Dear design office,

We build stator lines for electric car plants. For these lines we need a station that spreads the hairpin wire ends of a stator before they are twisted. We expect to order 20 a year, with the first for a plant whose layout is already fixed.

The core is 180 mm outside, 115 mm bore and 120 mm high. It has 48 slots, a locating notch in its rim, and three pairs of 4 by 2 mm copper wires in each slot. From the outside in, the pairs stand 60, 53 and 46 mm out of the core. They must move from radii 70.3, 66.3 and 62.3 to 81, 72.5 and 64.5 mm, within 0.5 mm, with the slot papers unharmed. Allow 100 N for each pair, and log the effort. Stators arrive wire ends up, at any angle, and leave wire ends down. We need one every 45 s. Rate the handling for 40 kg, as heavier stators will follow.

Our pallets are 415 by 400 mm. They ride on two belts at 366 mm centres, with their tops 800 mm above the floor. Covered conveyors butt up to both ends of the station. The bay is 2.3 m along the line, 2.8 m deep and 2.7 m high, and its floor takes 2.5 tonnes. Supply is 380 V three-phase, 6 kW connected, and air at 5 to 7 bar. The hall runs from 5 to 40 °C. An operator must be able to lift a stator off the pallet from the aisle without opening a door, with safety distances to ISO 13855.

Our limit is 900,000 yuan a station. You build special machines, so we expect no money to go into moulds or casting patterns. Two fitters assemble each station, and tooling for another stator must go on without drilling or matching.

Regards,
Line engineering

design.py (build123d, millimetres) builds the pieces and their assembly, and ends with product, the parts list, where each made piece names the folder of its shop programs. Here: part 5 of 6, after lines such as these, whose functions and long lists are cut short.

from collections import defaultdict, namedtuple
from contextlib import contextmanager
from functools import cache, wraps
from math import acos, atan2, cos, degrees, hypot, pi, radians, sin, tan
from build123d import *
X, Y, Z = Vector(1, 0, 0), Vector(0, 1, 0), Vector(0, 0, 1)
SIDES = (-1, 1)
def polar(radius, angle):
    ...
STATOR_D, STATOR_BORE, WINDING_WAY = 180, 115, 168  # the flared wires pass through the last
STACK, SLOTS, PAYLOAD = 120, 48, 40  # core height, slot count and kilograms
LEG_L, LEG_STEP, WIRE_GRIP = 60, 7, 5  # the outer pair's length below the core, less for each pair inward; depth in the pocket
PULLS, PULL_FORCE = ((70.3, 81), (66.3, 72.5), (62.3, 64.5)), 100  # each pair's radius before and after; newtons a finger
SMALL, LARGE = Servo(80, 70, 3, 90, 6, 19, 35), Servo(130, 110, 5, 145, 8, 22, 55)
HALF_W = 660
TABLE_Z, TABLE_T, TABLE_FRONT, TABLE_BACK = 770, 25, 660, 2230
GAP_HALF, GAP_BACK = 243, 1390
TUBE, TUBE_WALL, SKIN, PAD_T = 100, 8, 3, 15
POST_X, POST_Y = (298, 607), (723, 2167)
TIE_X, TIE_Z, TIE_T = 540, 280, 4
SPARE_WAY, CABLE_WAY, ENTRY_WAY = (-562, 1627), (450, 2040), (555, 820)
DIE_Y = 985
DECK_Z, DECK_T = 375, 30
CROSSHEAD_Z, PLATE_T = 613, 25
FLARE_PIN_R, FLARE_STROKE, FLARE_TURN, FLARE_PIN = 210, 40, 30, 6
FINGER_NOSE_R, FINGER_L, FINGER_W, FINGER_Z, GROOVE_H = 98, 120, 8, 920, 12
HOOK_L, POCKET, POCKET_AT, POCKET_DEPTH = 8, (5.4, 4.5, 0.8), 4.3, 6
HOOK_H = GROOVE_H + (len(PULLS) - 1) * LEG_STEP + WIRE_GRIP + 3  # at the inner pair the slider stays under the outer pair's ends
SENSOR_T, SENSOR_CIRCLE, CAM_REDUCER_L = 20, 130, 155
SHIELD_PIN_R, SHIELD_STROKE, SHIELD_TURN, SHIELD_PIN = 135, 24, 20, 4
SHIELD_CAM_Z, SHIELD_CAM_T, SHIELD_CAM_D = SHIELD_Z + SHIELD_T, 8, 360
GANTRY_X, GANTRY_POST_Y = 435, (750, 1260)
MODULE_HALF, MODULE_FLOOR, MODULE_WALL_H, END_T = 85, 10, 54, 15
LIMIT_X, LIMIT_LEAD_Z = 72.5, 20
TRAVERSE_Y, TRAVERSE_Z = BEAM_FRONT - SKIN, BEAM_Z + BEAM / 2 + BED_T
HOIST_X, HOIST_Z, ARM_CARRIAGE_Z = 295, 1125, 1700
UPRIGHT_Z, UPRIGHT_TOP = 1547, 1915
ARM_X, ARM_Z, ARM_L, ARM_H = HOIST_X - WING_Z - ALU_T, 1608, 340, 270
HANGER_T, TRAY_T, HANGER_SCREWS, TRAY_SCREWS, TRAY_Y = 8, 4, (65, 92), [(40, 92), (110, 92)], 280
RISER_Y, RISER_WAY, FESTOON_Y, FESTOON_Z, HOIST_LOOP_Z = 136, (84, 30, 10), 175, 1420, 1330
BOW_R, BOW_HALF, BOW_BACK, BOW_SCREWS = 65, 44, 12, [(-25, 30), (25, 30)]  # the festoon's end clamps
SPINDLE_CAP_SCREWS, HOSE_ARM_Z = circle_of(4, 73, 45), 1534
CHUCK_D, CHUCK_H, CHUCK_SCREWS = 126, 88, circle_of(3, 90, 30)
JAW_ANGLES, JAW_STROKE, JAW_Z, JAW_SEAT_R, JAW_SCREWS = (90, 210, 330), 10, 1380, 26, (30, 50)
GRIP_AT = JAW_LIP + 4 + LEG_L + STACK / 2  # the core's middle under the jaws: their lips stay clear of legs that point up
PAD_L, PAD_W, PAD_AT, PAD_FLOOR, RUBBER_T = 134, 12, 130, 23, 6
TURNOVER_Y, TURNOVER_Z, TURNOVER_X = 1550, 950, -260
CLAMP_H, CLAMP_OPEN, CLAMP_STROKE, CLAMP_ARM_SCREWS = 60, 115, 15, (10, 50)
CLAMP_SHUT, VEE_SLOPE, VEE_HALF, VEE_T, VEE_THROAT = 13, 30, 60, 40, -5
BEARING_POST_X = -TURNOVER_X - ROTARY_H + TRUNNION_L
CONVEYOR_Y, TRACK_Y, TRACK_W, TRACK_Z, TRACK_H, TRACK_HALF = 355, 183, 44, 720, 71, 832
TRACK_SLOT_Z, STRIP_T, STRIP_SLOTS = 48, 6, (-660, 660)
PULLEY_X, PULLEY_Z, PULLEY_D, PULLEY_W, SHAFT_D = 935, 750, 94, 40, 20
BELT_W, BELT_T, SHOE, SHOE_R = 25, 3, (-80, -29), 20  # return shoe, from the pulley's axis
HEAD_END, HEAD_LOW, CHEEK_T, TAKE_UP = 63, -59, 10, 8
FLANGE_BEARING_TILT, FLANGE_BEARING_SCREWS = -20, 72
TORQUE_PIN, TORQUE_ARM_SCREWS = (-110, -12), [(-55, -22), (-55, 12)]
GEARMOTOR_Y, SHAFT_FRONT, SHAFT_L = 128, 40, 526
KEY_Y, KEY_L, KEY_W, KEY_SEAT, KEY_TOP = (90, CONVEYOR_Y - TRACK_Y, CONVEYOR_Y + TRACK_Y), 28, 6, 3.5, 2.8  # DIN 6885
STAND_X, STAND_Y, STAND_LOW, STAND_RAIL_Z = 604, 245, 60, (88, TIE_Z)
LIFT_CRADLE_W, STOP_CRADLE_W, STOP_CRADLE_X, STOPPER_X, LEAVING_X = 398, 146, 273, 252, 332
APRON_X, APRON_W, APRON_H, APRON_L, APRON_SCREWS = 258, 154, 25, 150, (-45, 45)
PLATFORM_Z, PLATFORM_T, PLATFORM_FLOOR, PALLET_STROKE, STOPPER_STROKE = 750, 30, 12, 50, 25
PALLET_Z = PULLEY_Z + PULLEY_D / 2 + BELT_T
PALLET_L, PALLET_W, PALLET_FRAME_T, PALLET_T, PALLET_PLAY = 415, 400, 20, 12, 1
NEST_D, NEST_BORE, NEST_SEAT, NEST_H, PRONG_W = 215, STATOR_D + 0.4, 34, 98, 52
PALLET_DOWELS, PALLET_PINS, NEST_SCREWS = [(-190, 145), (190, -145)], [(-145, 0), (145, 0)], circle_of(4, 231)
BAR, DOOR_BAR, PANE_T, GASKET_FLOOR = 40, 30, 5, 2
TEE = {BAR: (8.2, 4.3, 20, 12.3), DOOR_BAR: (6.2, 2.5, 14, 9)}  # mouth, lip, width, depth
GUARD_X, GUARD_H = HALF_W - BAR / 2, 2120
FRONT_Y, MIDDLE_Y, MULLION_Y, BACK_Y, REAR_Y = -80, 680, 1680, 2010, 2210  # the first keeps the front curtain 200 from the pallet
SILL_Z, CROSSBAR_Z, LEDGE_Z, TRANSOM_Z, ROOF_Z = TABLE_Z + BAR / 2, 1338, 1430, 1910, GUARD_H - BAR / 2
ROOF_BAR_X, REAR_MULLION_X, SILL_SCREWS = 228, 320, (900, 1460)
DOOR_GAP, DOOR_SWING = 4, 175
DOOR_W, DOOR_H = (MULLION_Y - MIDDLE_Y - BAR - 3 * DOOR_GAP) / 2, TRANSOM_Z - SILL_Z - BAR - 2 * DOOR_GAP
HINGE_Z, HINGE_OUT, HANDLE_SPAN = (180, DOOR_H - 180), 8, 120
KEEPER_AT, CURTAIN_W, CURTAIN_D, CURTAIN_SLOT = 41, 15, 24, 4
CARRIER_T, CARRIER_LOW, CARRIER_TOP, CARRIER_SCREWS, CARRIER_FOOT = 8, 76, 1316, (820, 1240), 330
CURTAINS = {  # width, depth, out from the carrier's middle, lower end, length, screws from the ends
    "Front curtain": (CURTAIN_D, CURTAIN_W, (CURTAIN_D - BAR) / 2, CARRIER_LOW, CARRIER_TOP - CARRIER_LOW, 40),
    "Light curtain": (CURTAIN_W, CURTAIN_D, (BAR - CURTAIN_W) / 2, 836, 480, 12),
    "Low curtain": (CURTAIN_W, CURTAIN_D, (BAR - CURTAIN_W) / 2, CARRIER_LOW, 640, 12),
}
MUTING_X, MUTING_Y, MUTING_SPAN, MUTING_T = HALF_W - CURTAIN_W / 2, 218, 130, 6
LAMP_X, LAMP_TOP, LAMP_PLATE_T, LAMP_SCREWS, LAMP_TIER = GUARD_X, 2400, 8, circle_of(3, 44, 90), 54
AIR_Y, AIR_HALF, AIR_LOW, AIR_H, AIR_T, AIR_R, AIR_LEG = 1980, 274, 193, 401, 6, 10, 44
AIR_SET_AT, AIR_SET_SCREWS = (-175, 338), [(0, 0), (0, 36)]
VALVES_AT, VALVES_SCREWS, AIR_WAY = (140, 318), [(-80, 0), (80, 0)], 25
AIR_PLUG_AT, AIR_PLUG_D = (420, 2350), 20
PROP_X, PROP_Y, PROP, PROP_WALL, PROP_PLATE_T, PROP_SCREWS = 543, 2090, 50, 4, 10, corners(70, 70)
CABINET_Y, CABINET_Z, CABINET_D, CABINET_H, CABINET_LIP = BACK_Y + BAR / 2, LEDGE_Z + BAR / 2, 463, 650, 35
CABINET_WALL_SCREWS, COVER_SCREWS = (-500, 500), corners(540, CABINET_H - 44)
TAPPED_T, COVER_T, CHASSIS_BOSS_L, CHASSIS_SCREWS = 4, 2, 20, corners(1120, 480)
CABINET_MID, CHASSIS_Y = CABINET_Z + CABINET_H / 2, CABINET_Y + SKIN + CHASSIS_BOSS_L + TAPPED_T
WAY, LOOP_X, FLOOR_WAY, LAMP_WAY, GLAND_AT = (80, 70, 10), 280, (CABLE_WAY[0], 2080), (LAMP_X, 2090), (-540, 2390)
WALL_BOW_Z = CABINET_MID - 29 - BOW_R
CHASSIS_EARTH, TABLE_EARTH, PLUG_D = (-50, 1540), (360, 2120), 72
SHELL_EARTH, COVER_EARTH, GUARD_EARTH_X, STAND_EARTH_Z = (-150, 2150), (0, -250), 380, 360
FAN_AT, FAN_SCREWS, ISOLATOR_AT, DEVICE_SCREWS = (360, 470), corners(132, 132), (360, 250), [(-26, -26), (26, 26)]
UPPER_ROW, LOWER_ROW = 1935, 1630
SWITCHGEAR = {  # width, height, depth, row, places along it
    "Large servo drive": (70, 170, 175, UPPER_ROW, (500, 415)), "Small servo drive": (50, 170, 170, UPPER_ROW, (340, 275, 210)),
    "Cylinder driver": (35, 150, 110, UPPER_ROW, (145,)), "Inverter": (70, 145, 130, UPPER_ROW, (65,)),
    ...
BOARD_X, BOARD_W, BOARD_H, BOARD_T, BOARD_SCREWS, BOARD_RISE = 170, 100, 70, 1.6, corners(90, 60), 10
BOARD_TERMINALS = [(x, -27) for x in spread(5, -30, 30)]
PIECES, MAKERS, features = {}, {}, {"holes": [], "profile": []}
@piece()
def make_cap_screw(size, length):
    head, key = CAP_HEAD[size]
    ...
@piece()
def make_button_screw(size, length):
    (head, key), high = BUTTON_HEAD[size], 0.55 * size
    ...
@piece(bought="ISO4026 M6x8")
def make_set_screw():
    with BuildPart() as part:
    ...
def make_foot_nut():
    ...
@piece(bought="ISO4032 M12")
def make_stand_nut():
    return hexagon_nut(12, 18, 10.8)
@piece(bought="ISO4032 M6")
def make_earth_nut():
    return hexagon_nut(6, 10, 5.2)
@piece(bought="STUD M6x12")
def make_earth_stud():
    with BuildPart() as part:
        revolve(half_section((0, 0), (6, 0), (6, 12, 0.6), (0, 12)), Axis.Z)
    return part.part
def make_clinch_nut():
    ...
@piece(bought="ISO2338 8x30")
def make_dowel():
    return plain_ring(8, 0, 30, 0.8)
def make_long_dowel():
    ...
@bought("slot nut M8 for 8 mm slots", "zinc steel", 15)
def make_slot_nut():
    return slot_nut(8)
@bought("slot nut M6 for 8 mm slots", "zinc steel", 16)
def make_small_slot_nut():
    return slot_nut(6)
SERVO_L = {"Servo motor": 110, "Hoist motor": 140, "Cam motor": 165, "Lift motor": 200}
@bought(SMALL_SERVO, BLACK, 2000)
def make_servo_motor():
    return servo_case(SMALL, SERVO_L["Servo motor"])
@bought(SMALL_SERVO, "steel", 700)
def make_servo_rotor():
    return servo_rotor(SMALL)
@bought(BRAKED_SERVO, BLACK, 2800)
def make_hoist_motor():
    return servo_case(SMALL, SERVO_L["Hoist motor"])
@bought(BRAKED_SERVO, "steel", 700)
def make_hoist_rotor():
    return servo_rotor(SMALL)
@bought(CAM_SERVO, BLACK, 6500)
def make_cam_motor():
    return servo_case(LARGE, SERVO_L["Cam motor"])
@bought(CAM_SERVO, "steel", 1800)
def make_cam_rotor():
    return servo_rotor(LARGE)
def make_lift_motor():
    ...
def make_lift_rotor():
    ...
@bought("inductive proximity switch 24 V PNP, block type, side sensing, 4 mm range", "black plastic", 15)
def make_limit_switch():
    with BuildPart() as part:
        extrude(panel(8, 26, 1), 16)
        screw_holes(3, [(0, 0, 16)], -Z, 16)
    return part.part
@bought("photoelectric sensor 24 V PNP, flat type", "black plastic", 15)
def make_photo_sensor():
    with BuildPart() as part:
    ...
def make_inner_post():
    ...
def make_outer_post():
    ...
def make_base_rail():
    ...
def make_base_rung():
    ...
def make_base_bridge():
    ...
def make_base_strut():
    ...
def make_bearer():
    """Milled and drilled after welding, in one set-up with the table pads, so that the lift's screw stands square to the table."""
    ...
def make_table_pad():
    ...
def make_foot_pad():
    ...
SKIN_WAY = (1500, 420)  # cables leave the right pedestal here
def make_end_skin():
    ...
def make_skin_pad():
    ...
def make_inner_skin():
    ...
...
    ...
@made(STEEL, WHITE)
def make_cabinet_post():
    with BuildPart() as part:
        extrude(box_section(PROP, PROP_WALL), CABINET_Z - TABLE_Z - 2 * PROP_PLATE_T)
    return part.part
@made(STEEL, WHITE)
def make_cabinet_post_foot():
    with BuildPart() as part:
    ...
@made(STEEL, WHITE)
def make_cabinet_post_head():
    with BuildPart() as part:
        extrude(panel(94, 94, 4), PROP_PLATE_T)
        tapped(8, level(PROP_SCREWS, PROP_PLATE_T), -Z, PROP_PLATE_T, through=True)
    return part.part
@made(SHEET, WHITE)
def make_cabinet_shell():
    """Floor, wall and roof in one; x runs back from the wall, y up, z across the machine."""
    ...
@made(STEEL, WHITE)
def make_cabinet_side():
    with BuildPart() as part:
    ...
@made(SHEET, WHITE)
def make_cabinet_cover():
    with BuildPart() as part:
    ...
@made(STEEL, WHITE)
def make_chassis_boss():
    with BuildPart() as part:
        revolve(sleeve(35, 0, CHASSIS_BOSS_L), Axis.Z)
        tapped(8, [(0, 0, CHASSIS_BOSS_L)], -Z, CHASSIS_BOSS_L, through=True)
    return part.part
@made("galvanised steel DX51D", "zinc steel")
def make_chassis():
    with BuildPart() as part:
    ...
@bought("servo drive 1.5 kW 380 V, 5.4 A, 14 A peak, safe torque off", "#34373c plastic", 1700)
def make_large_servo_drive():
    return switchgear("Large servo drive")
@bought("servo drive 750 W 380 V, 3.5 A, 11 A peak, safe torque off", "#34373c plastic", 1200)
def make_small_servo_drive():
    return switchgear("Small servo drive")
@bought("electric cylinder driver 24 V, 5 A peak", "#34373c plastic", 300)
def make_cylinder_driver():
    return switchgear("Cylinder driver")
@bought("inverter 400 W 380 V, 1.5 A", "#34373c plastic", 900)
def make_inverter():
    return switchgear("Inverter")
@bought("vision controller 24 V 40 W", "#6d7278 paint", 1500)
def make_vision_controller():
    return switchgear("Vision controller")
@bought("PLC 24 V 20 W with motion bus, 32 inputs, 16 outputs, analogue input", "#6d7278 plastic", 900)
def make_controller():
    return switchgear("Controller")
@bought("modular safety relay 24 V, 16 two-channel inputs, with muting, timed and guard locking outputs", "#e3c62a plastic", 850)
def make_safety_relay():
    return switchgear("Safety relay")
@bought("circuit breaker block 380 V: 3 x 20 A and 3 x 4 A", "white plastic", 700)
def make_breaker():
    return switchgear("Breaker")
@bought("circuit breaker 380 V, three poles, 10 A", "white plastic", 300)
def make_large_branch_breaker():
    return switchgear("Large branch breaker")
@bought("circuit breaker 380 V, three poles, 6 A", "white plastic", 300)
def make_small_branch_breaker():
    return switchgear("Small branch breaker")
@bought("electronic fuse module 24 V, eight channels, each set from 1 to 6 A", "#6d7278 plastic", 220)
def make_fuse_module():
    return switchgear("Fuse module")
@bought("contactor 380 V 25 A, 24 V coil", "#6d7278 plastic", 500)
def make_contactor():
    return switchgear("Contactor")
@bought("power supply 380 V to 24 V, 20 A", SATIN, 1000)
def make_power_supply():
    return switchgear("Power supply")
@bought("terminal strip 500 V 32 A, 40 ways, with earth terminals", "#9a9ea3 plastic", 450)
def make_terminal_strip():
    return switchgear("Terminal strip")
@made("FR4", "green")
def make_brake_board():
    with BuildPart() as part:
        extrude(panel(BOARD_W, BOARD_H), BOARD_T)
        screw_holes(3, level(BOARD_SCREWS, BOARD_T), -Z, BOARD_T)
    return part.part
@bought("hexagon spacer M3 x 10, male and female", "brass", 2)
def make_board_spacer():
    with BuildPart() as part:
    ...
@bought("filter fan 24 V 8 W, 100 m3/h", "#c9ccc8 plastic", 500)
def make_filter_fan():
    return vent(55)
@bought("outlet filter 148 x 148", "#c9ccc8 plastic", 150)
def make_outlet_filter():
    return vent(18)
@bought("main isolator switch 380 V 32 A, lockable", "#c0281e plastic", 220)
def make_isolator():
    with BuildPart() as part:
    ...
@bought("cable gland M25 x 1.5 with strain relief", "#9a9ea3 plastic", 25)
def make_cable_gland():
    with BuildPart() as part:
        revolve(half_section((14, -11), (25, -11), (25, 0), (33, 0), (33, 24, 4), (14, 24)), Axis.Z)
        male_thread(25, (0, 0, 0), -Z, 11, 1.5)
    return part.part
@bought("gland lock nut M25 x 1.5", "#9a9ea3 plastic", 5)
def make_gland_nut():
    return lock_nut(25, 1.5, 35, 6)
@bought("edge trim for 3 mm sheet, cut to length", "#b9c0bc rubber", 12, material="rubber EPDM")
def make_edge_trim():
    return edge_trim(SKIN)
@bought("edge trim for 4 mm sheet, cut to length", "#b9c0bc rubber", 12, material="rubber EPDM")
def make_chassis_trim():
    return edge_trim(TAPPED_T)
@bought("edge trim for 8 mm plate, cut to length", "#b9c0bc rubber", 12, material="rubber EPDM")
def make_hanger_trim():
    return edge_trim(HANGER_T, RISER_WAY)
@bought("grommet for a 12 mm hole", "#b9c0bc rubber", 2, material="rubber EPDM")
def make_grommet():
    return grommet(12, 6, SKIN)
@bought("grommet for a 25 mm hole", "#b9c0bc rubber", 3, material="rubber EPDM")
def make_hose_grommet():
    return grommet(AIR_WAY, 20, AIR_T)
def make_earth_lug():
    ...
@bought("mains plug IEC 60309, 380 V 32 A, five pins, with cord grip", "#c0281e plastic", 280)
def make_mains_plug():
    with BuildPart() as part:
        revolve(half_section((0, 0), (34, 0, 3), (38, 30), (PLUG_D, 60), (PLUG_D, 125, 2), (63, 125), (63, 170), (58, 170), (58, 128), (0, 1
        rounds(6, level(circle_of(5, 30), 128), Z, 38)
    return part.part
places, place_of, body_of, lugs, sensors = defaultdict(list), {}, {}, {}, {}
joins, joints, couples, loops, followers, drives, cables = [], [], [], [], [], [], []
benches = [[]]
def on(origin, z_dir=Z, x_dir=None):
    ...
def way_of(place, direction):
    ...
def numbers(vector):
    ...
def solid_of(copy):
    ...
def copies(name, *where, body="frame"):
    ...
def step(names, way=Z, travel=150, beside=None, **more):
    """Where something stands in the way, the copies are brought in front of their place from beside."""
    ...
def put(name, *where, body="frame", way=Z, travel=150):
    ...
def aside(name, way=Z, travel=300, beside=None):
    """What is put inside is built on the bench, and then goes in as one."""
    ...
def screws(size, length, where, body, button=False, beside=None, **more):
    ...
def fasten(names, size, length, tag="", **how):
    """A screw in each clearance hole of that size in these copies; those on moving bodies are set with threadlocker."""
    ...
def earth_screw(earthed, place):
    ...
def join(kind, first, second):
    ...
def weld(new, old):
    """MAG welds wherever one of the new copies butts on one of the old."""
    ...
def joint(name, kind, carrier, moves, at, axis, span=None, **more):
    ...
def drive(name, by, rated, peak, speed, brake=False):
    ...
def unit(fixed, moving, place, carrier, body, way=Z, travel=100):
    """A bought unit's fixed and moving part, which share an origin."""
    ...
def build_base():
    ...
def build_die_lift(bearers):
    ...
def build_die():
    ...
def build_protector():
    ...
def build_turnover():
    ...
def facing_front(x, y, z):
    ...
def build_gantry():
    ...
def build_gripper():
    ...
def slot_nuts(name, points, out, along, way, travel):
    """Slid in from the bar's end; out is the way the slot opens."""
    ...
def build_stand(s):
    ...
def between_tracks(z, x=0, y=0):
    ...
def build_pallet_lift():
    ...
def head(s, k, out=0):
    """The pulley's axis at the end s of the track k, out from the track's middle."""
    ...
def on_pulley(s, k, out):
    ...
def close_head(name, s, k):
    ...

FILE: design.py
def build_conveyor():
    inside = -(TRACK_W + CHEEK_T) / 2
    with aside("conveyor", -Y, 700):
        tops = build_stand(-1) + build_stand(1)
        for k in SIDES:
            y = CONVEYOR_Y + k * TRACK_Y
            put("Track", on((0, y, TRACK_Z), X * -k, Y * -k))
            under = [s * STAND_X + j * BAR / 2 for s in SIDES for j in SIDES] + [APRON_X + x for x in APRON_SCREWS if k < 0]
            slot_nuts("Slot nut", [(x, y, TRACK_Z) for x in under], -Z, X, X, 2 * TRACK_HALF)
            hangers = [x + s * (w / 2 - 25) for x, w in ((0, LIFT_CRADLE_W), (STOP_CRADLE_X, STOP_CRADLE_W)) for s in SIDES]
            slot_nuts("Slot nut", [(x, y - k * TRACK_W / 2, TRACK_Z + TRACK_SLOT_Z) for x in hangers], Y * -k, X, X, 2 * TRACK_HALF)
            fasten(put("Wear strip", Pos(0, y, TRACK_Z + TRACK_H)), 4, 12, button=True)
            put("Strip screw", *[Pos(x, y, TRACK_Z + TRACK_H) for x in STRIP_SLOTS], travel=14)
        for s, top in zip(SIDES, tops):
            fasten([top], 8, 35, "track", beside=X * s * 400)
        platform = build_pallet_lift()
        fasten(put("Stopper apron", on((APRON_X, CONVEYOR_Y - TRACK_Y - TRACK_W / 2, TRACK_Z), Y, X), way=-Z), 8, 12, button=True)
        pulleys = {}
        with aside("drive shaft", -X):
            shaft = put("Drive shaft", on((-PULLEY_X, SHAFT_FRONT, PULLEY_Z), Y, X), body="drive shaft")
            for k in SIDES:
                flange = on(head(-1, k, inside - CHEEK_T / 2).position, Y * -k, way_of(head(-1, k), polar(1, FLANGE_BEARING_TILT)))
                rings = step(copies("Flange bearing", flange) + copies("Flange bearing ring", flange * Pos(0, 0, 1), body="drive shaft"), Y * k, 250)
                join("clamp", rings[1:], shaft)
                put("Inner drive cheek", head(-1, k, inside), way=Y * k, travel=250)
                fasten(rings[:1], 8, 16)
                put("Shaft key", on_pulley(-1, k, 0), body="drive shaft", way=X, travel=20)
                pulleys[k] = put("Drive pulley", on_pulley(-1, k, -PULLEY_W / 2), body="drive shaft", way=Y * k, travel=250)
                put("Set screw", on(head(-1, k).position - X * (SHAFT_D / 2 + 8), -X), body="drive shaft", way=-X)
        joint("drive shaft", "hinge", "frame", "drive shaft", (-PULLEY_X, CONVEYOR_Y, PULLEY_Z), Y)
        for n, k in enumerate(SIDES, 1):
            idler = f"idler {n}"
            cheek = put("Inner idler cheek", head(1, k, inside), way=X, travel=300)
            with aside(idler, Y * k, 80):
                wheel = put("Idler pulley", on_pulley(1, k, -PULLEY_W / 2), body=idler)
                for out in (0, -12):
                    join("press", unit("Idler bearing inner", "Idler bearing outer", on_pulley(1, k, out), "frame", idler, Y * -k)[1:], wheel)
                put("Idler axle", on_pulley(1, k, 0), way=Y * k)
                put("Idler spacer", on_pulley(1, k, -TRACK_W / 2), way=Y * -k)
            belt = copies("Belt", facing_front(0, CONVEYOR_Y + k * TRACK_Y, PULLEY_Z))
            benches[-1].append({"put": belt, "in_place": "threaded"})  # drawn through the track, then spliced
            for s in SIDES:
                put("Head block", head(s, k), way=Y * k)
            close_head("Outer drive cheek", -1, k)
            fasten(cheek + close_head("Outer idler cheek", 1, k), 5, 70)
            joint(idler, "hinge", "frame", idler, head(1, k).position, Y)
            couples.append({"follows": idler, "drive": "drive shaft", "between": wheel + pulleys[k], "belt": belt[0]})
        at = (-PULLEY_X, GEARMOTOR_Y, PULLEY_Z)
        put("Shaft key", on((-PULLEY_X, KEY_Y[0], PULLEY_Z), Y, X), body="drive shaft", way=X, travel=20)
        put("Torque spacer", on(at, Y, -X) * Pos(*TORQUE_PIN, 6), way=-Y)
        with aside("gearmotor", -Y, 150):
            gearmotor = step(copies("Gearmotor", Pos(at)) + copies("Gearmotor hub", on(at, Y, X), body="drive shaft"))
            arm = fasten(put("Torque arm", on(at, Y, -X), way=Y), 6, 16, button=True)
        fasten(arm, 8, 20)
    for s in SIDES:
        tie = on((s * (STAND_X - BAR), POST_Y[0] - TUBE / 2 - SKIN, TIE_Z), Z * s, X * -s)
        fasten(put("Tie bracket", tie, way=X * -s, travel=60), 6, 12, button=True)
    with aside("pallet", travel=100):
        frame = put("Pallet frame", between_tracks(PALLET_Z), body="pallet")
        join("press", put("Dowel", *[between_tracks(PALLET_Z + 2, *at) for at in PALLET_DOWELS], body="pallet"), frame)
    with aside("pallet top", travel=100):
        plate = put("Pallet plate", between_tracks(PALLET_Z + PALLET_FRAME_T), body="pallet top")
        fasten(put("Nest", between_tracks(PALLET_Z + PALLET_FRAME_T + PALLET_T), body="pallet top"), 5, 16, button=True)
    run = PULLEY_X + HEAD_END - PALLET_L / 2  # and on, to the next station's conveyor
    joint("conveyor", "slide", "frame", "pallet", between_tracks(PALLET_Z).position, X, (-run, run),
          after={"stopper": -STOPPER_STROKE}, lifts_off=True, comes_out=True)
    joint("pallet top", "slide", "pallet", "pallet top", between_tracks(PALLET_Z + PALLET_FRAME_T).position, Z,
          (0, PLATFORM_Z + PLATFORM_T + PALLET_STROKE - PALLET_Z - PALLET_FRAME_T), lifts_off=True, comes_out=True)
    followers.append({"joint": "pallet top", "between": plate + platform, "toward": -1})
    couples.append({"follows": "drive shaft", "drive": "conveyor", "ratio": degrees(2 / (PULLEY_D + BELT_T)),
                    "between": pulleys[-1] + frame, "belt": "Belt-1"})  # the shaft drives, and both belts carry the pallet by friction
    drive("conveyor", gearmotor, 700, 1100, 230)  # the belts' pull; they slip under a laden pallet at about 270 N


def build_air_set():
    fasten(put("Air panel", on((0, AIR_Y, TABLE_Z), X, Y)), 8, 20)
    put("Hose grommet", on((0, AIR_Y, TABLE_Z + AIR_SET_AT[1]), Y), way=Y)
    fasten(put("Air set", facing_front(AIR_SET_AT[0], AIR_Y, TABLE_Z + AIR_SET_AT[1]), way=-Y), 5, 10)
    put("Air plug", on((*AIR_PLUG_AT, AIR_PLUG_D / 2), Y), way=Y)
    fasten(put("Valve island", on((VALVES_AT[0], AIR_Y + AIR_T, TABLE_Z + VALVES_AT[1]), Y, -X), way=Y), 5, 10)

def glaze(name, place, way, travel, body="frame", size_of=None):
    """A pane with its gasket drawn round the edge, slid into the slots."""
    size_of = size_of or name
    gasket, place = f"{size_of} gasket", place * Pos(0, 0, -PANE_T / 2)
    PIECES[gasket] = {"bought": "U gasket strip for 5 mm panes, cut to length", "finish": "#b9c0bc rubber", "material": "rubber EPDM"}
    MAKERS[gasket] = lambda: make_gasket(size_of)
    with aside(f"{name.lower()} {len(places[name]) + 1}", way, travel):
        put(name, place, body=body)
        benches[-1].append({"put": copies(gasket, place, body=body), "in_place": "wound"})  # pushed on; it holds the pane and seals nothing


def end_screws(place, length):
    """Their heads stand off the bar's ends by a slot's lip, and slide into the slot of the next bar."""
    lip = TEE[BAR][1]
    screws(8, 20, [place * on((0, 0, -lip), -Z), place * Pos(0, 0, length + lip)], "frame", button=True)


def slide_in(name, place, way, travel):
    with aside(f"{name.lower()} {len(places[name]) + 1}", way, travel):
        bar = put(name, place)
        end_screws(place, solid_of(bar[0]).bounding_box().size.Z)
    return bar


SWITCH_Y = [(MIDDLE_Y + MULLION_Y + s * (DOOR_GAP + DOOR_BAR)) / 2 for s in SIDES]


def carrier_at(s, front):
    return facing_back(s * GUARD_X, FRONT_Y + BAR / 2, 0) if front else facing_front(s * GUARD_X, MIDDLE_Y - BAR / 2, 0)


def curtain(name, s, front):
    place = Pos(s * CURTAINS[name][2], 0, 0) * carrier_at(s, front) * Pos(0, 0, CARRIER_T)
    sensors[name, s, front] = fasten(put(name, place, way=X * s), 6, 16, beside=X * s * 100)[0]


def build_rear_carriers():
    """They stand on the pedestals before the conveyor comes; the middle posts take their upper ends later."""
    for s in SIDES:
        put("Carrier spacer", on((s * GUARD_X, TABLE_FRONT, CARRIER_FOOT), Y), way=-Y)
        fasten(put("Curtain carrier", carrier_at(s, False), way=-Y), 6, 25, "foot", button=True)
        curtain("Low curtain", s, False)


def build_guard_side(s):
    x, door_z = s * GUARD_X, SILL_Z + BAR / 2 + DOOR_GAP

    def post(name, y, z, travel=60):
        return put(name, on((x, y, z), Z, X * s), travel=travel)

    def rail(y, z):
        return on((x, y + BAR / 2, z), Y, X)

    def window(name, front, back, low, high, size_of=None):
        return glaze(name, on((x, (front + back) / 2, (low + high) / 2), X * -s, Y * -s), Z, GUARD_H - low, size_of=size_of)

    with aside(f"guard side {(s + 3) // 2}", X * s, 60):
        sill = put("Sill", rail(MIDDLE_Y, SILL_Z))
        post("Mullion", MULLION_Y, TABLE_Z + BAR)
        posts = post("Back post", BACK_Y, TABLE_Z + BAR)
        fasten(sill, 8, 45)
        end_screws(rail(MIDDLE_Y, SILL_Z), REAR_Y - MIDDLE_Y - BAR)
        post("Middle post", MIDDLE_Y, TABLE_Z)
        slot_nuts("Small slot nut", [(x, MIDDLE_Y - BAR / 2, z) for z in CARRIER_SCREWS], -Y, Z, Z, 1350)
        posts = posts + post("Rear post", REAR_Y, TABLE_Z)
        slot_nuts("Small slot nut", [(s * HALF_W, y, door_z + z) for y in (MIDDLE_Y, MULLION_Y) for z in HINGE_Z], X * s, Z, Z, 1200)
        window("Panel pane" if s < 0 else "Side pane", MULLION_Y, BACK_Y, SILL_Z, TRANSOM_Z, "Side pane")
        window("Stub pane", BACK_Y, REAR_Y, SILL_Z, LEDGE_Z)
        slide_in("Stub bar", rail(BACK_Y, LEDGE_Z), Z, 750)
        with aside(f"transom {(s + 3) // 2}"):
            transom = put("Transom", rail(MIDDLE_Y, TRANSOM_Z))
            slot_nuts("Small slot nut", [(x - s * BAR / 2, y, TRANSOM_Z) for y in SWITCH_Y], X * -s, Y, -Y, 600)
            end_screws(rail(MIDDLE_Y, TRANSOM_Z), BACK_Y - MIDDLE_Y - BAR)
        fasten(transom, 8, 35)
        window("Transom pane", MIDDLE_Y, BACK_Y, TRANSOM_Z, ROOF_Z)
        slide_in("Bay bar", rail(FRONT_Y, CROSSBAR_Z), Z, 850)
        posts = posts + post("Front post", FRONT_Y, 0, 1400)
        slot_nuts("Small slot nut", [(x, FRONT_Y + BAR / 2, z) for z in (CARRIER_FOOT, *CARRIER_SCREWS)], Y, Z, -Z, 1350)
        carrier = put("Curtain carrier", carrier_at(s, True), way=X * s)
        for tag in ("", "foot"):
            fasten(carrier, 6, 12, tag, button=True, beside=X * s * 100)
        for name in CURTAINS:
            curtain(name, s, True)
        window("Bay pane", FRONT_Y, MIDDLE_Y, CROSSBAR_Z, ROOF_Z)
        fasten(slide_in("Eaves bar", rail(FRONT_Y, ROOF_Z), Z, 60), 8, 45)
        fasten(put("Door switch", *[on((x - s * BAR / 2, y, TRANSOM_Z), X * -s, Y * -s) for y in SWITCH_Y], way=X * -s), 6, 16)
        if s < 0:
            panel_at = place_of["Panel pane-1"] * Pos(*PANEL_AT, PANE_T)
            put("Operator panel", panel_at, way=X)
            fasten(["Panel pane-1"], 5, 12, button=True)
            fasten(put("Stop button", panel_at * on((0, -100, -PANE_T - 2), -Z, -X), way=-X), 4, 10, button=True)
    return posts


def build_door(number, s, k):
    """k is 1 for the door that hangs on the middle post and -1 for the one on the mullion."""
    body, out = f"door {number}", X * s
    hung = on((s * HALF_W, (MIDDLE_Y if k > 0 else MULLION_Y) + k * BAR / 2, (SILL_Z + TRANSOM_Z) / 2), Z * (-s * k), Y * k)
    near, far, depth = DOOR_GAP + DOOR_BAR / 2, DOOR_GAP + DOOR_W - DOOR_BAR / 2, -DOOR_BAR / 2
    with aside(body, out, 80):
        stile = put("Door stile", hung * Pos(near, depth, -DOOR_H / 2), body=body)
        put("Door rail", *[hung * on((near + DOOR_BAR / 2, depth, j * (DOOR_H - DOOR_BAR) / 2), X, Y) for j in SIDES], body=body, way=Y * k)
        fasten(stile, 6, 35)
        glaze("Door pane", hung * on(((near + far) / 2, depth, 0), -Y, X), Y * k, DOOR_W, body)
        stile = fasten(put("Door stile", hung * on((far, depth, DOOR_H / 2), -Z, -X), body=body, way=Y * k), 6, 35)
        fasten(put("Door handle", hung * Pos(far, 0, 0), body=body, way=out), 6, 30)
        keeper = hung * on((far, -DOOR_BAR, s * k * (KEEPER_AT - DOOR_H / 2)), -Y, X)
        fasten(put("Door keeper", keeper, body=body, way=-out), 6, 25, button=True)
    for z in HINGE_Z:
        leaves = unit("Hinge leaf", "Hinge flap", hung * Pos(0, 0, z - DOOR_H / 2), "frame", body, out)
        fasten(leaves[:1], 6, 16, button=True)
        fasten(leaves[1:], 6, 25, button=True)
    joint(body, "hinge", "frame", body, (hung * Pos(DOOR_GAP / 2, HINGE_OUT, 0)).position, way_of(hung, Z), (0, DOOR_SWING))


def build_guard():
    """One light curtain spans the whole front; each side of the conveyor's bay has one above the tracks and one below."""
    left = BAR / 2 - GUARD_X
    for s in SIDES:
        with aside(f"cabinet post {(s + 3) // 2}"):
            foot = put("Cabinet post foot", Pos(s * PROP_X, PROP_Y, TABLE_Z))
            post = weld(put("Cabinet post", Pos(s * PROP_X, PROP_Y, TABLE_Z + PROP_PLATE_T)), foot)
            weld(put("Cabinet post head", Pos(s * PROP_X, PROP_Y, CABINET_Z - PROP_PLATE_T)), post)
        fasten(foot, 8, 25)
    with aside("guard", travel=2200):
        posts = build_guard_side(-1)
        bars = {FRONT_Y: (CROSSBAR_Z, ROOF_Z), BACK_Y: (LEDGE_Z, TRANSOM_Z, ROOF_Z), REAR_Y: (SILL_Z, LEDGE_Z)}
        put("Cross bar", *[on((left, y, z), X, Y) for y in bars for z in bars[y]], way=X)
        fasten(posts, 8, 45)
        slot_nuts("Slot nut", [(x, CABINET_Y, TRANSOM_Z) for x in CABINET_WALL_SCREWS], Y, X, X, 2 * GUARD_X)
        slot_nuts("Small slot nut", [(LAMP_X + x, BACK_Y, GUARD_H) for x in (-66, -42)], Z, X, X, 100)
        earth = on((GUARD_EARTH_X, BACK_Y, LEDGE_Z - BAR / 2), -Z, -X)
        slot_nuts("Small slot nut", [earth.position], -Z, X, X, GUARD_X)
        earth_screw("guard", earth)
        glaze("Front pane", on((0, FRONT_Y, (CROSSBAR_Z + ROOF_Z) / 2), Y, -X), X, 2 * GUARD_X)
        for name, bar, x, sheet, start in (
                ("Roof", "Roof bar", ROOF_BAR_X, Pos(0, (FRONT_Y + BACK_Y) / 2, ROOF_Z), on((0, FRONT_Y + BAR / 2, ROOF_Z), Y, X)),
                ("Rear", "Rear mullion", REAR_MULLION_X, facing_front(0, REAR_Y, (SILL_Z + LEDGE_Z) / 2), Pos(0, REAR_Y, TABLE_Z + BAR))):
            glaze(f"{name} side pane", Pos(-(GUARD_X + x) / 2, 0, 0) * sheet, X, 2 * GUARD_X)
            slide_in(bar, Pos(-x, 0, 0) * start, X, 2 * GUARD_X)
            glaze(f"{name} pane", sheet, X, 2 * GUARD_X)
            slide_in(bar, Pos(x, 0, 0) * start, X, GUARD_X)
            glaze(f"{name} side pane", Pos((GUARD_X + x) / 2, 0, 0) * sheet, X, GUARD_X)
        fasten(build_guard_side(1), 8, 45)
    for s, sill in zip(SIDES, ("Sill-1", "Sill-2")):
        fasten([sill], 8, 45, "table", beside=X * s * 400)
    for s, carrier in zip(SIDES, ("Curtain carrier-1", "Curtain carrier-2")):
        fasten([carrier], 6, 12, button=True, beside=X * s * 100)
        curtain("Light curtain", s, False)
    for number, (s, k) in enumerate([(s, k) for s in SIDES for k in SIDES], 1):
        build_door(number, s, k)
    lamp = Pos(LAMP_X, BACK_Y, GUARD_H + LAMP_PLATE_T)
    fasten(put("Lamp plate", lamp * Pos(0, 0, -LAMP_PLATE_T)), 6, 16, button=True)
    base = copies("Lamp base", lamp)
    step(base + [copies(name, lamp * Pos(0, 0, LAMP_BASE_H + k * LAMP_TIER))[0]
                 for k, name in enumerate(("Yellow tier", "Red tier", "Green tier", "Lamp cap"))])
    fasten(base, 4, 12, button=True)


def facing_back(x, y, z):
    return on((x, y, z), Y, -X)


def earth_stud(sheet, place, thickness):
    out = way_of(place, Z)
    join("press", put("Earth stud", place * Pos(0, 0, -thickness), way=-out, travel=20), sheet)
    lugs[sheet[0]] = put("Earth lug", place, way=out, travel=20)[0]
    put("Earth nut", place * Pos(0, 0, 1), way=out, travel=20)


def build_cabinet():
    covers = [facing_back(s * HALF_W / 2, CABINET_Y + CABINET_D, CABINET_MID) for s in SIDES]
    with aside("cabinet", Y, 500):
        shell = put("Cabinet shell", on((0, CABINET_Y, CABINET_Z), X, Y))
        join("press", put("Clinch nut", *[at * Pos(x, y, -SKIN) * Rot(Y=180) for at in covers for x, y in COVER_SCREWS], way=-Y, travel=20), shell)
        earth_stud(shell, Pos(*SHELL_EARTH, CABINET_Z + SKIN), SKIN)
        join("weld", put("Chassis boss", *[facing_back(x, CABINET_Y + SKIN, CABINET_MID + z) for x, z in CHASSIS_SCREWS], way=Y, travel=500), shell)
        for s in SIDES:
            weld(put("Cabinet side", on((s * (HALF_W - TAPPED_T / 2) - TAPPED_T / 2, CABINET_Y, CABINET_Z), X, Y), way=X * s), shell)
        put("Festoon clamp", Pos(LOOP_X, CABINET_Y - BOW_BACK, WALL_BOW_Z) * Rot(Z=180), way=-Y)
        fasten(shell, 6, 16, button=True)
    fasten(fasten(shell, 8, 12, button=True), 8, 12, "floor", button=True, beside=Y * 500)
    with aside("chassis", Y, 500):
        chassis = put("Chassis", facing_back(0, CHASSIS_Y - TAPPED_T, CABINET_MID))
        for name, (*_, row, along) in SWITCHGEAR.items():
            fasten(put(name, *[facing_back(x, CHASSIS_Y, row) for x in along], way=Y, travel=200), 4, 8, button=True)
        earth_stud(chassis, facing_back(CHASSIS_EARTH[0], CHASSIS_Y, CHASSIS_EARTH[1]) * Rot(Z=90), TAPPED_T)
        put("Board spacer", *[facing_back(BOARD_X + x, CHASSIS_Y, LOWER_ROW + z) for x, z in BOARD_SCREWS], way=Y, travel=200)
        fasten(put("Brake board", facing_back(BOARD_X, CHASSIS_Y + BOARD_RISE, LOWER_ROW), way=Y, travel=200), 3, 6)
    fasten(chassis, 8, 16, button=True)
    for s, devices in zip(SIDES, (("Filter fan", "Isolator"), ("Outlet filter", "Stop button"))):
        for name, (y, z) in zip(devices, (FAN_AT, ISOLATOR_AT)):
            fasten(put(name, on((s * HALF_W, CABINET_Y + y, CABINET_Z + z), X * s, Y * s), way=X * s), 4, 8, button=True)
    gland = on((*GLAND_AT, CABINET_Z), -Z)
    put("Cable gland", gland, way=-Z)
    benches[-1].append({"put": copies("Gland nut", gland * Pos(0, 0, -SKIN - 6)), "path": [[0, 0, 50], [0, 300, 0]]})
    put("Grommet", Pos(*LAMP_WAY, CABINET_Z + CABINET_H - SKIN))
    trims = copies("Edge trim", facing_back(LOOP_X, CABINET_Y, CABINET_MID), Pos(*FLOOR_WAY, CABINET_Z),
                   on((POST_X[0] - TUBE / 2 - SKIN, *SKIN_WAY), X, Y))
    trims += copies("Chassis trim", facing_back(LOOP_X, CHASSIS_Y - TAPPED_T, CABINET_MID))
    benches[-1].append({"put": trims, "in_place": "wound"})  # strips that are pushed on round the edges
    put("Mains plug", on((GLAND_AT[0] + 120, GLAND_AT[1], PLUG_D / 2), X), way=Y)
    for k, place in enumerate(covers, 1):
        with aside(f"cabinet cover {k}", Y):
            cover = put("Cabinet cover", place)
            earth_stud(cover, place * Pos(*COVER_EARTH) * Rot(Y=180), COVER_T)
        fasten(cover, 6, 10, button=True)


# ---------------------------------------------------------------- cables and hoses

MOTOR, ENCODER, BRAKE = (9, "#e07818 rubber"), (7, "#2f8a46 rubber"), (5, "black rubber")
MAINS, FEED, EARTH = (13, "black rubber"), (8, "black rubber"), (5, "#9ab82a rubber")
BUS, SIGNAL, LEAD, HOSE, AIR_MAIN = (6, "#c9cdc8 rubber"), (4, "#c9cdc8 rubber"), (3, "#c9cdc8 rubber"), (6, "#7fb2d8 plastic"), (10, "#7fb2d8 plastic")
taken, to = defaultdict(int), dict


def cable(kind, *route):
    """A body's name starts a run that is tied to it; then come corners, as points or as the coordinates that change and the bend's radius."""
    (d, finish), runs, through, here = kind, [], [], None
    for item in route:
        if isinstance(item, str):
            runs.append((item, [], []))
        else:
            here = Vector([item.get(axis, old) for axis, old in zip("xyz", here)] if isinstance(item, dict) else item)
            runs[-1][1].append(here)
            runs[-1][2].append(isinstance(item, dict) and item.get("bend") or 3.5 * d)
    for body, points, bends in runs:
        legs = [b - a for a, b in zip(points, points[1:])]
        spots = [(points[0], legs[0])]
        for corner, bend, before, after in zip(points[1:], bends[1:], legs, legs[1:]):
            back = bend * tan(radians(before.get_angle(after)) / 2)
            spots += [(corner - before.normalized() * back, before), (corner + after.normalized() * back, after)] * (back > 0.1)
        through += [[body, numbers(point), numbers(leg.normalized())] for point, leg in spots + [(points[-1], legs[-1])]]
    cables.append({"d": d, "finish": finish, "through": through})


def spot(copy, *local):
    return (place_of[copy] * Pos(*local)).position


def leaves(copy, *local):
    return body_of[copy], spot(copy, *local)


def from_lug(earthed):
    return leaves(lugs[earthed], 0, 20, 3.5)


def socket(motor, s):
    """s is -1 for power, 1 for the encoder and 0 for the brake."""
    face, length = SMALL if motor.startswith(("Servo", "Hoist")) else LARGE, SERVO_L[motor.rpartition("-")[0]]
    return leaves(motor, 13 * s, face.flange / 2 + 14 * abs(s), (45 if s else 72) - length)


def lane(way, columns, pitch=11):
    """The next free place in a cable way or on a row of sockets: across from its middle, and its row."""
    row, column = divmod(taken[way], columns)
    taken[way] += 1
    return pitch * (column - (columns - 1) / 2), 12 * row


def terminal(device):
    """The next free socket on a device's front, or a terminal of the brake board by its number."""
    if isinstance(device, int):
        return spot("Brake board-1", *BOARD_TERMINALS[device], BOARD_T)
    w, h, depth, *_ = SWITCHGEAR[device.rpartition("-")[0]]
    across, up = lane(device, w // 12)
    return spot(device, across, 24 - h / 2 + up, depth)


def into(device):
    end, y = terminal(device), CHASSIS_Y + 250 + lane("loom", 7)[0]
    return to(y=y), to(x=end.X, z=end.Z), end


def wall_way(from_below=False):
    """Along the cabinet's wall to its way, above the festoon's clamp."""
    across, down = lane("wall", 6)
    x, z = LOOP_X + across, CABINET_MID + 28 - down
    corners_on_wall = (to(x=x + 110), to(z=z), to(x=x)) if from_below else (to(x=x), to(z=z))
    return to(y=BACK_Y - BAR / 2 - 4), *corners_on_wall


def festoon(tray_z=None):
    """Over the hanger's clamp to the wall's: 1880 long, for 1680 between them at the traverse's front end.
    From the arm, a cable first runs along the tray and hangs in a loop, 150 wide, for the hoist's stroke."""
    across, row = lane("festoon", 7, 10)
    r, riser = BOW_R + 5 + row, to(x=LOOP_X + across, y=DIE_Y + RISER_Y + 6 - row)
    hoist_loop = (to(y=DIE_Y + TRAY_Y - 100), to(z=tray_z), to(y=DIE_Y + TRAY_Y - across), to(x=HOIST_X - 77 + row), to(z=HOIST_LOOP_Z),
                  "saddle", riser) if tray_z else ()
    return (*hoist_loop, to(riser, z=UPRIGHT_TOP + HANGER_T + r), to(y=DIE_Y + FESTOON_Y + r, bend=r), to(z=FESTOON_Z),
            "frame", to(y=CABINET_Y - BOW_BACK - r), to(z=WALL_BOW_Z + r, bend=r))


def pedestal_way(*loop):
    """From under the table through the right pedestal, and up."""
    across, down = lane("floor", 6)
    y, z = SKIN_WAY[0] - across, SKIN_WAY[1] + 18 - down
    start = (*loop, "frame", to(x=170 + 2 * down, y=y), to(z=z)) if loop else (to(y=y, z=z),)
    return *start, to(x=FLOOR_WAY[0] + across), to(y=FLOOR_WAY[1] - 18 + down)


def floor_way(device, *loop):
    return *pedestal_way(*loop), to(z=CABINET_Z + 50), *into(device)


def under_track():
    step_down = lane("track", 1)[1] * 2 / 3
    return to(y=CONVEYOR_Y + TRACK_Y + step_down, z=TRACK_Z - 55 - step_down), to(x=GAP_HALF - 10), to(y=GAP_BACK)


def valve_port(side, node=False):
    """From a valve's port, or a socket of the island's bus node, along the back of the air panel and down its leg to the table."""
    up, row = lane("node", 6) if node else lane("valves", 2, 44)
    port = spot("Valve island-1", 55 if node else row * 11 / 6 - 55, up, 62)
    x, y = side * (AIR_HALF - AIR_LEG / 2), AIR_Y + 95 + lane(f"leg {side}", 1)[1] * 2 / 3
    return port, (port.X, y, port.Z), (x, y, port.Z), (x, y, TABLE_Z + 30)


def wire_cabinet():
    isolator = spot("Isolator-1", 0, -10, -60)
    cable(MAINS, *leaves("Mains plug-1", 0, 0, 0), to(x=GLAND_AT[0]), to(z=isolator.Z), isolator)
    cable(FEED, *leaves("Isolator-1", 0, 12, -60), to(x=GLAND_AT[0]), *into("Breaker-1"))
    cable(EARTH, *leaves("Isolator-1", 14, 4, -60), to(x=GLAND_AT[0]), *into("Terminal strip-1"))
    for sheet in ("Chassis-1", "Cabinet shell-1", "Cabinet cover-1", "Cabinet cover-2"):
        cable(EARTH, *from_lug(sheet), spot(lugs[sheet], 0, 70, 3.5), *into("Terminal strip-1"))
    cable(EARTH, *from_lug("guard"), to(y=FLOOR_WAY[1] - 29), to(x=FLOOR_WAY[0] - 22), to(z=CABINET_Z + 50), *into("Terminal strip-1"))
    large, small = [f"Large servo drive-{k}" for k in (1, 2)], [f"Small servo drive-{k}" for k in (1, 2, 3)]
    axes = [*large, *small, "Inverter-1"]
    branches = [f"{name}-{k + 1}" for name in ("Large branch breaker", "Small branch breaker") for k in range(len(places[name]))]
    links = [(FEED, "Breaker-1", ["Contactor-1", "Power supply-1"]), (FEED, "Contactor-1", ["Contactor-2"]),
             (FEED, "Terminal strip-1", ["Contactor-2", *branches]), *[(FEED, branch, [axis]) for branch, axis in zip(branches, axes)],
             (BRAKE, "Fuse module-1", ["Power supply-1", "Controller-1", "Safety relay-1", "Vision controller-1", "Cylinder driver-1", *large, *small]),
             (SIGNAL, "Safety relay-1", ["Contactor-1", "Contactor-2", "Cylinder driver-1", "Controller-1", 2, *axes]),
             (BUS, "Controller-1", [*axes, "Cylinder driver-1", "Vision controller-1"]), (SIGNAL, large[0], [1]), (SIGNAL, small[1], [3])]
    for kind, source, devices in links:
        for device in devices:
            cable(kind, "frame", terminal(source), *into(device))
    cable(SIGNAL, *leaves("Filter fan-1", 0, -53, -55), to(x=GLAND_AT[0]), *into("Fuse module-1"))
    cable(SIGNAL, *leaves("Stop button-2", 0, 0, -45), to(x=-GLAND_AT[0]), *into("Safety relay-1"))
    cable(BUS, *leaves("Lamp base-1", 0, 10, 25), to(y=LAMP_WAY[1]), to(z=CABINET_Z + CABINET_H - 40), *into("Controller-1"))


def wire_guard():
    for n, s in enumerate(SIDES, 1):
        face = s * (HALF_W - BAR - 3)
        for k in (0, 1):
            cable(SIGNAL, *leaves(f"Door switch-{2 * n - k}", 0, 12, 9), to(z=TRANSOM_Z + 36 - 6 * k), (face, MULLION_Y, TRANSOM_Z - 8 * k),
                  *wall_way(), *into("Safety relay-1"))
        inner, high = s * CURTAIN_W / 2, CARRIER_TOP - 60
        cable(SIGNAL, *leaves(sensors["Light curtain", s, False], -inner, high, 12), to(x=face - 9 * s), to(y=MIDDLE_Y + 6), to(z=CROSSBAR_Z),
              to(x=face, z=LEDGE_Z), to(z=TRANSOM_Z + 22), *wall_way(), *into("Safety relay-1"))
        cable(SIGNAL, *leaves(sensors["Low curtain", s, False], -inner, TRACK_Z - 40, 3), to(x=face + 9 * s), to(z=high), to(x=face - 21 * s),
              to(y=MIDDLE_Y + 12), to(z=CROSSBAR_Z), to(x=face, z=LEDGE_Z), to(z=TRANSOM_Z + 42), *wall_way(), *into("Safety relay-1"))
        front, upper, lower = [sensors[name, s, True] for name in CURTAINS]
        cable(SIGNAL, *leaves(front, 0, high, CURTAIN_W), to(y=FRONT_Y + BAR / 2 + 44), to(z=CROSSBAR_Z - BAR / 2 - 3), to(y=MIDDLE_Y - 110),
              to(x=face, y=MIDDLE_Y - 60), to(y=MIDDLE_Y), to(z=TRANSOM_Z + 16), *wall_way(), *into("Safety relay-1"))
        cable(LEAD, *leaves(upper, inner, high - 120, 21), to(x=face + 15 * s), to(z=high - 70), spot(front, 0, high - 40, CURTAIN_W))
        cable(LEAD, *leaves(upper, inner, PALLET_Z + 80, 21), to(x=face + 15 * s), to(z=TRACK_Z - 40), spot(lower, inner, TRACK_Z - 40, 21))


def wire_gantry():
    above, below = ARM_Z + 5, ARM_Z - TRAY_T - 4
    for kind, s, device in ((MOTOR, -1, "Small servo drive-2"), (ENCODER, 1, "Small servo drive-2"), (BRAKE, 0, 4)):
        cable(kind, *socket("Hoist motor-1", s), to(y=DIE_Y + 80), *festoon(), *into(device))
    for kind, s in ((MOTOR, -1), (ENCODER, 1)):
        cable(kind, *socket("Servo motor-2", s), *festoon(above), *into("Small servo drive-3"))
    for k in (3, 4):
        cable(LEAD, *leaves(f"Limit switch-{k}", 0, 13, LIMIT_LEAD_Z - MODULE_FLOOR), to(z=UPRIGHT_TOP + 50 + 5 * k), to(x=HOIST_X + 10),
              to(y=DIE_Y + 100), *festoon(), *into("Controller-1"))
    cable(LEAD, *leaves(sensors["Hoist"], 0, 13, 4), to(x=HOIST_X - 15), to(z=UPRIGHT_TOP - 40), to(y=DIE_Y - 100, z=UPRIGHT_TOP),
          to(z=UPRIGHT_TOP + 80), to(x=HOIST_X + 18), to(y=DIE_Y + 60), to(x=HOIST_X - 20, y=DIE_Y + 100), *festoon(), *into("Controller-1"))
    cable(LEAD, *leaves(sensors["arm"], 0, 13, 4), to(y=DIE_Y + 60), to(x=-180, y=DIE_Y + 90), to(y=DIE_Y + 130), to(x=30), *festoon(above),
          *into("Controller-1"))
    cable(BUS, *leaves("Camera-1", -40, 25, -25), to(y=DIE_Y + 50), to(x=0, y=DIE_Y + 100, z=HOSE_ARM_Z), *festoon(below),
          *into("Vision controller-1"))

    def from_chuck(angle):
        """Hangs behind the fingers, long enough for half a turn each way."""
        return (*leaves("Chuck-1", *polar(CHUCK_D / 2, angle), -25), to(y=DIE_Y + 90), to(z=JAW_Z - 90), "arm", to(y=DIE_Y + 135), to(z=HOSE_ARM_Z))

    def to_valves():
        across, back = lane("risers", 3)
        return (to(y=CHASSIS_Y + 100 + back), to(x=FLOOR_WAY[0] + across), to(z=CABINET_Z + 110), to(y=FLOOR_WAY[1] + 28 + back, z=CABINET_Z + 40),
                to(z=TABLE_Z + 30), *valve_port(1)[::-1])

    cable(SIGNAL, *from_chuck(90), *festoon(below), *into("Controller-1"))
    cable(HOSE, *from_chuck(100), *festoon(below), *to_valves())
    port = spot("Hand valve-1", -12, 29, 10)
    cable(HOSE, *from_chuck(82), to(z=port.Z), to(x=port.X), port)
    cable(HOSE, *leaves("Hand valve-1", 12, 29, 10), *festoon(above), *to_valves())
    for kind, s in ((MOTOR, -1), (ENCODER, 1)):
        cable(kind, *socket("Servo motor-1", s), to(x=GANTRY_X - 92), *wall_way(True), *into("Small servo drive-1"))
    cable(BUS, *leaves("Operator panel-1", 60, 190, 30), to(z=LEDGE_Z + 12), *wall_way(True), *into("Controller-1"))
    cable(BRAKE, *leaves("Operator panel-1", 60, 190, 45), to(z=LEDGE_Z + 22), *wall_way(True), *into("Fuse module-1"))
    cable(SIGNAL, *leaves("Stop button-1", 0, 15, -37), to(z=LEDGE_Z), *wall_way(True), *into("Safety relay-1"))
    cable(LEAD, *leaves(sensors["Traverse"], 0, 13, 4), to(z=TRAVERSE_Z + 14), *wall_way(True), *into("Controller-1"))
    for k in (1, 2):
        cable(LEAD, *leaves(f"Limit switch-{k}", 0, 13, LIMIT_LEAD_Z - MODULE_FLOOR), *wall_way(True), *into("Controller-1"))


def wire_die():
    hanging, under_table = to(z=DECK_Z - 75), to(z=CROSSHEAD_Z)
    for kind, s, device in ((MOTOR, -1, "Large servo drive-1"), (ENCODER, 1, "Large servo drive-1"), (BRAKE, 0, 0)):
        cable(kind, *socket("Lift motor-1", s), to(y=DIE_Y + 215), to(x=205 + 13 * s, y=DIE_Y + 340), *floor_way(device))
    for kind, s in ((MOTOR, -1), (ENCODER, 1)):
        cable(kind, *socket("Cam motor-1", s), to(y=GAP_BACK + 25), *floor_way("Large servo drive-2", hanging))
    cable(SIGNAL, *leaves("Torque sensor-1", 75, 0, SENSOR_T / 2), to(x=120), *floor_way("Controller-1", hanging))
    cable(BUS, *leaves("Protector actuator-1", -170, 20, -4), to(y=GAP_BACK - 45), to(x=-200), under_table, *floor_way("Cylinder driver-1"))
    cable(LEAD, *leaves(sensors["seat"], 0, 13, 4), spot(sensors["seat"], 0, 150, 4), under_table, *floor_way("Controller-1"))
    cable(EARTH, *from_lug("table"), to(x=FLOOR_WAY[0] - 28, y=FLOOR_WAY[1] + 26), to(z=CABINET_Z + 50), *into("Terminal strip-1"))


def wire_conveyor():
    cable(MOTOR, *leaves("Gearmotor-1", 70, -6, -215), to(y=GEARMOTOR_Y + 50), (-PULLEY_X - 30, GEARMOTOR_Y + 162, 600), to(z=TRACK_Z + 6),
          to(x=120 - STAND_X), *under_track(), *floor_way("Inverter-1"))
    for k in (1, 2):
        cable(SIGNAL, *leaves(f"Pallet sensor-{k}", 0, 0, -14), to(z=TRACK_Z - 35), *under_track(), *floor_way("Controller-1"))
    cable(EARTH, *from_lug("conveyor"), to(z=TRACK_Z - 120), to(x=STAND_X - 100), *under_track(), *floor_way("Terminal strip-1"))
    for k, s in enumerate(sorted(2 * SIDES), 1):
        cable(SIGNAL, *leaves(f"Muting sensor-{k}", 0, 10, 14), to(y=MUTING_Y + 90 + 5 * k), to(x=s * (STAND_X - 130)), *under_track(),
              *floor_way("Safety relay-1"))
    cylinders = "Pallet cylinder-1", "Stopper cylinder-1"
    for cylinder in cylinders:
        cable(SIGNAL, *leaves(cylinder, 22, 38, -40), *under_track(), *floor_way("Controller-1"))
    for cylinder in cylinders:
        for s in SIDES:
            cable(HOSE, *leaves(cylinder, s * 58, 0, -66), spot(cylinder, s * 112, 0, -66), *under_track(), *pedestal_way(),
                  to(z=TABLE_Z + 30), *valve_port(1)[::-1])


def pipe_air():
    inlet, plug = spot("Valve island-1", 64.5, 20, 46), spot("Valve island-1", 70, -20, 22)
    cable(AIR_MAIN, *leaves("Air plug-1", 0, 0, 0), to(y=CABLE_WAY[1] - 40), to(z=TABLE_Z + 45), to(y=REAR_Y - 30), to(x=-REAR_MULLION_X),
          to(z=TABLE_Z + AIR_SET_AT[1]), spot("Air set-1", -195, 0, 40), spot("Air set-1", -146, 0, 40))
    cable(LEAD, *leaves("Air set-1", -95, -17, 40), to(z=TABLE_Z + AIR_SET_AT[1] - 150), to(x=-5), to(z=TABLE_Z + AIR_SET_AT[1] - 5),
          to(y=AIR_Y + 90), to(x=AIR_HALF - AIR_LEG / 2), to(z=TABLE_Z + 30), to(x=FLOOR_WAY[0], y=FLOOR_WAY[1] + 28), to(z=CABINET_Z + 50),
          *into("Safety relay-1"))
    cable(AIR_MAIN, *leaves("Air set-1", 80, 0, 40), to(x=0), to(y=inlet.Y), inlet)
    cable(LEAD, *leaves("Air set-1", 56, -18, 25), to(x=0, z=TABLE_Z + AIR_SET_AT[1] - 8), to(y=plug.Y), to(z=plug.Z), plug)
    for kind, across, device in ((BUS, 11, "Controller-1"), (BRAKE, 22, "Fuse module-1")):
        cable(kind, "frame", *valve_port(1, True), to(x=FLOOR_WAY[0] + across, y=FLOOR_WAY[1] + 28), to(z=CABINET_Z + 50), *into(device))
    behind = TURNOVER_Y + 160
    for kind, s in ((HOSE, -1), (HOSE, 1), (SIGNAL, -3)):
        cable(kind, *leaves("Rotary table-1", 95, 0, 48 + 6 * s), to(y=behind), to(z=TABLE_Z + 30), to(x=-200 + 6 * s, y=AIR_Y - 40), to(y=AIR_Y + 80),
              *valve_port(-1, kind is SIGNAL)[::-1])
    for kind, k, s in ((HOSE, 1, -1), (HOSE, 1, 1), (SIGNAL, 1, 3), (SIGNAL, 2, 3)):
        cable(kind, *leaves(f"Clamp body-{k}", 0, 35 * SIDES[k - 1], 30 + 6 * s), to(z=TURNOVER_Z - 80), "frame", to(y=behind, z=TABLE_Z + 30),
              to(y=AIR_Y + 100), *valve_port(-1, kind is SIGNAL)[::-1])
    for s in SIDES:  # on to the second clamp, under the jaws
        ends = [spot(f"Clamp body-{k}", s * 70, 35 * side, 30) for k, side in enumerate(SIDES, 1)]
        cable(HOSE, "turnover", ends[0], to(y=TURNOVER_Y + s * CLAMP_OPEN, z=TURNOVER_Z - 60), to(x=ends[1].X), ends[1])
    cable(LEAD, *leaves(sensors["turnover"], 0, 13, 4), to(x=BEARING_POST_X + 40), to(z=TABLE_Z + 30), to(y=behind), to(x=150, y=AIR_Y - 40),
          to(y=AIR_Y + 100), *valve_port(-1, True)[::-1])


def listed(name):
    """A piece's entry, with its threads."""
    threads = [{"male": hole.kind == "male", "d": hole.d, "pitch": hole.pitch, "from": numbers(hole.at),
                "to": numbers(Vector(hole.at) + Vector(hole.along) * hole.depth)} for hole in MAKERS[name]().holes if hole.pitch]
    return {**PIECES[name], "threads": threads} if threads else PIECES[name]


def work_cycle():
    """Takes a stator off the pallet, turns it over, flares its three pairs of layers from the outside in, and sends it on."""
    def hoist_to(core_z):
        return {"hoist": core_z + STACK / 2 - JAW_Z + GRIP_AT}

    def pockets_at(radius):
        return {"flaring cam": round((FINGER_NOSE_R + POCKET_AT - radius) * FLARE_TURN / FLARE_STROKE, 2)}

    grip, release = [{f"jaw {k}": stroke for k in (1, 2, 3)} for stroke in (STATOR_BORE / 2 - JAW_SEAT_R - PAD_FLOOR - RUBBER_T, 0)]
    at_pallet, at_turnover, up = {"traverse": CONVEYOR_Y - DIE_Y}, {"traverse": TURNOVER_Y - DIE_Y}, {"hoist": 0}
    in_nest, in_clamp = hoist_to(PLATFORM_Z + PLATFORM_T + PALLET_STROKE + PALLET_T + NEST_SEAT), hoist_to(TURNOVER_Z - STACK / 2)
    first, flaring = SHIELD_CAM_Z - LEG_L + WIRE_GRIP - FINGER_Z - HOOK_H, []
    for k, (before, after) in enumerate(PULLS):
        lift = first + k * LEG_STEP
        flaring += [(pockets_at(before), 0.6), ({"die lift": lift}, 0.3), ({**pockets_at(after), "die lift": lift + 1}, 0.5),
                    ({"die lift": first - 2 * WIRE_GRIP}, 0.3)]
    moves = [({**at_pallet, "pallet lift": PALLET_STROKE}, 1.3), (in_nest, 1.3), (grip, 0.3), (up, 1.3), (at_turnover, 2.4), (in_clamp, 1.2),
             ({"turnover jaw 1": CLAMP_SHUT}, 0.5), (release, 0.3), (up, 1.2), ({"turnover": 180}, 2), (in_clamp, 1.2), (grip, 0.3),
             ({"turnover jaw 1": 0}, 0.5), (up, 1.2),
             ({"traverse": 0, "gripper turn": 90, "protector cam": SHIELD_TURN, **pockets_at(PULLS[0][1])}, 1.3), (hoist_to(SHIELD_CAM_Z), 0.6),
             ({"protector cam": 0, "die lift": first - 2 * WIRE_GRIP}, 1), *flaring,
             ({"protector cam": SHIELD_TURN, "die lift": 0, "flaring cam": 0}, 1.4), (up, 0.6), ({**at_pallet, "gripper turn": 0}, 1.3),
             (in_nest, 1.3), (release, 0.3), ({**up, "pallet lift": 0, "stopper": -STOPPER_STROKE}, 1.3),
             ({"conveyor": 500, "traverse": 0, "turnover": 0, "protector cam": 0}, 2.2)]
    return [{"move": move, "seconds": seconds} for move, seconds in moves]


if __name__ == "__main__":
    build_die_lift(build_base())
    for stage in (build_die, build_protector, build_turnover, build_gantry, build_gripper, build_rear_carriers, build_conveyor, build_air_set,
                  build_guard, build_cabinet, wire_cabinet, wire_guard, wire_gantry, wire_die, wire_conveyor, pipe_air):
        stage()

    assembly = Compound(children=[
        *[at * make_inner_post() for at in places["Inner post"]],  # Inner post
        *[at * make_base_rung() for at in places["Base rung"]],  # Base rung
        *[at * make_outer_post() for at in places["Outer post"]],  # Outer post
        *[at * make_base_rail() for at in places["Base rail"]],  # Base rail
        *[at * make_base_strut() for at in places["Base strut"]],  # Base strut
        *[at * make_table_pad() for at in places["Table pad"]],  # Table pad
        *[at * make_foot_pad() for at in places["Foot pad"]],  # Foot pad
        *[at * make_inner_skin() for at in places["Inner skin"]],  # Inner skin
        *[at * make_end_skin() for at in places["End skin"]],  # End skin
        *[at * make_clinch_nut() for at in places["Clinch nut"]],  # Clinch nut
        *[at * make_skin_pad() for at in places["Skin pad"]],  # Skin pad
        *[at * make_base_bridge() for at in places["Base bridge"]],  # Base bridge
        *[at * make_bearer() for at in places["Bearer"]],  # Bearer
        *[at * make_base_foot() for at in places["Base foot"]],  # Base foot
        *[at * make_foot_nut() for at in places["Foot nut"]],  # Foot nut
        *[at * make_side_cover() for at in places["Side cover"]],  # Side cover
        *[at * make_rear_cover() for at in places["Rear cover"]],  # Rear cover
        *[at * make_motor_deck() for at in places["Motor deck"]],  # Motor deck
        *[at * make_thrust_housing() for at in places["Thrust housing"]],  # Thrust housing

        *[at * make_lift_bearing_outer() for at in places["Lift bearing outer"]],  # Lift bearing outer
        *[at * make_lift_bearing_inner() for at in places["Lift bearing inner"]],  # Lift bearing inner
        *[at * make_thrust_cap() for at in places["Thrust cap"]],  # Thrust cap
        *[at * make_lift_screw() for at in places["Lift screw"]],  # Lift screw
        *[at * make_lift_nut() for at in places["Lift nut"]],  # Lift nut
        *[at * make_lift_lock_nut() for at in places["Lift lock nut"]],  # Lift lock nut
        *[at * make_lift_coupling() for at in places["Lift coupling"]],  # Lift coupling
        *[at * make_crosshead() for at in places["Crosshead"]],  # Crosshead
        *[at * make_guide_rod() for at in places["Guide rod"]],  # Guide rod
        *[at * make_stop_post() for at in places["Stop post"]],  # Stop post
        *[at * make_lift_motor() for at in places["Lift motor"]],  # Lift motor
        *[at * make_lift_rotor() for at in places["Lift rotor"]],  # Lift rotor
        *[at * make_table() for at in places["Table"]],  # Table
        *[at * make_entry_frame() for at in places["Entry frame"]],  # Entry frame
        *[at * make_earth_lug() for at in places["Earth lug"]],  # Earth lug
        *[at * make_die_fence() for at in places["Die fence"]],  # Die fence
        *[at * make_die_base() for at in places["Die base"]],  # Die base
        *[at * make_guide_bush() for at in places["Guide bush"]],  # Guide bush
        *[at * make_lift_plate() for at in places["Lift plate"]],  # Lift plate
        *[at * make_long_dowel() for at in places["Long dowel"]],  # Long dowel
        *[at * make_cam_reducer() for at in places["Cam reducer"]],  # Cam reducer
        *[at * make_cam_reducer_output() for at in places["Cam reducer output"]],  # Cam reducer output
        *[at * make_cam_reducer_input() for at in places["Cam reducer input"]],  # Cam reducer input
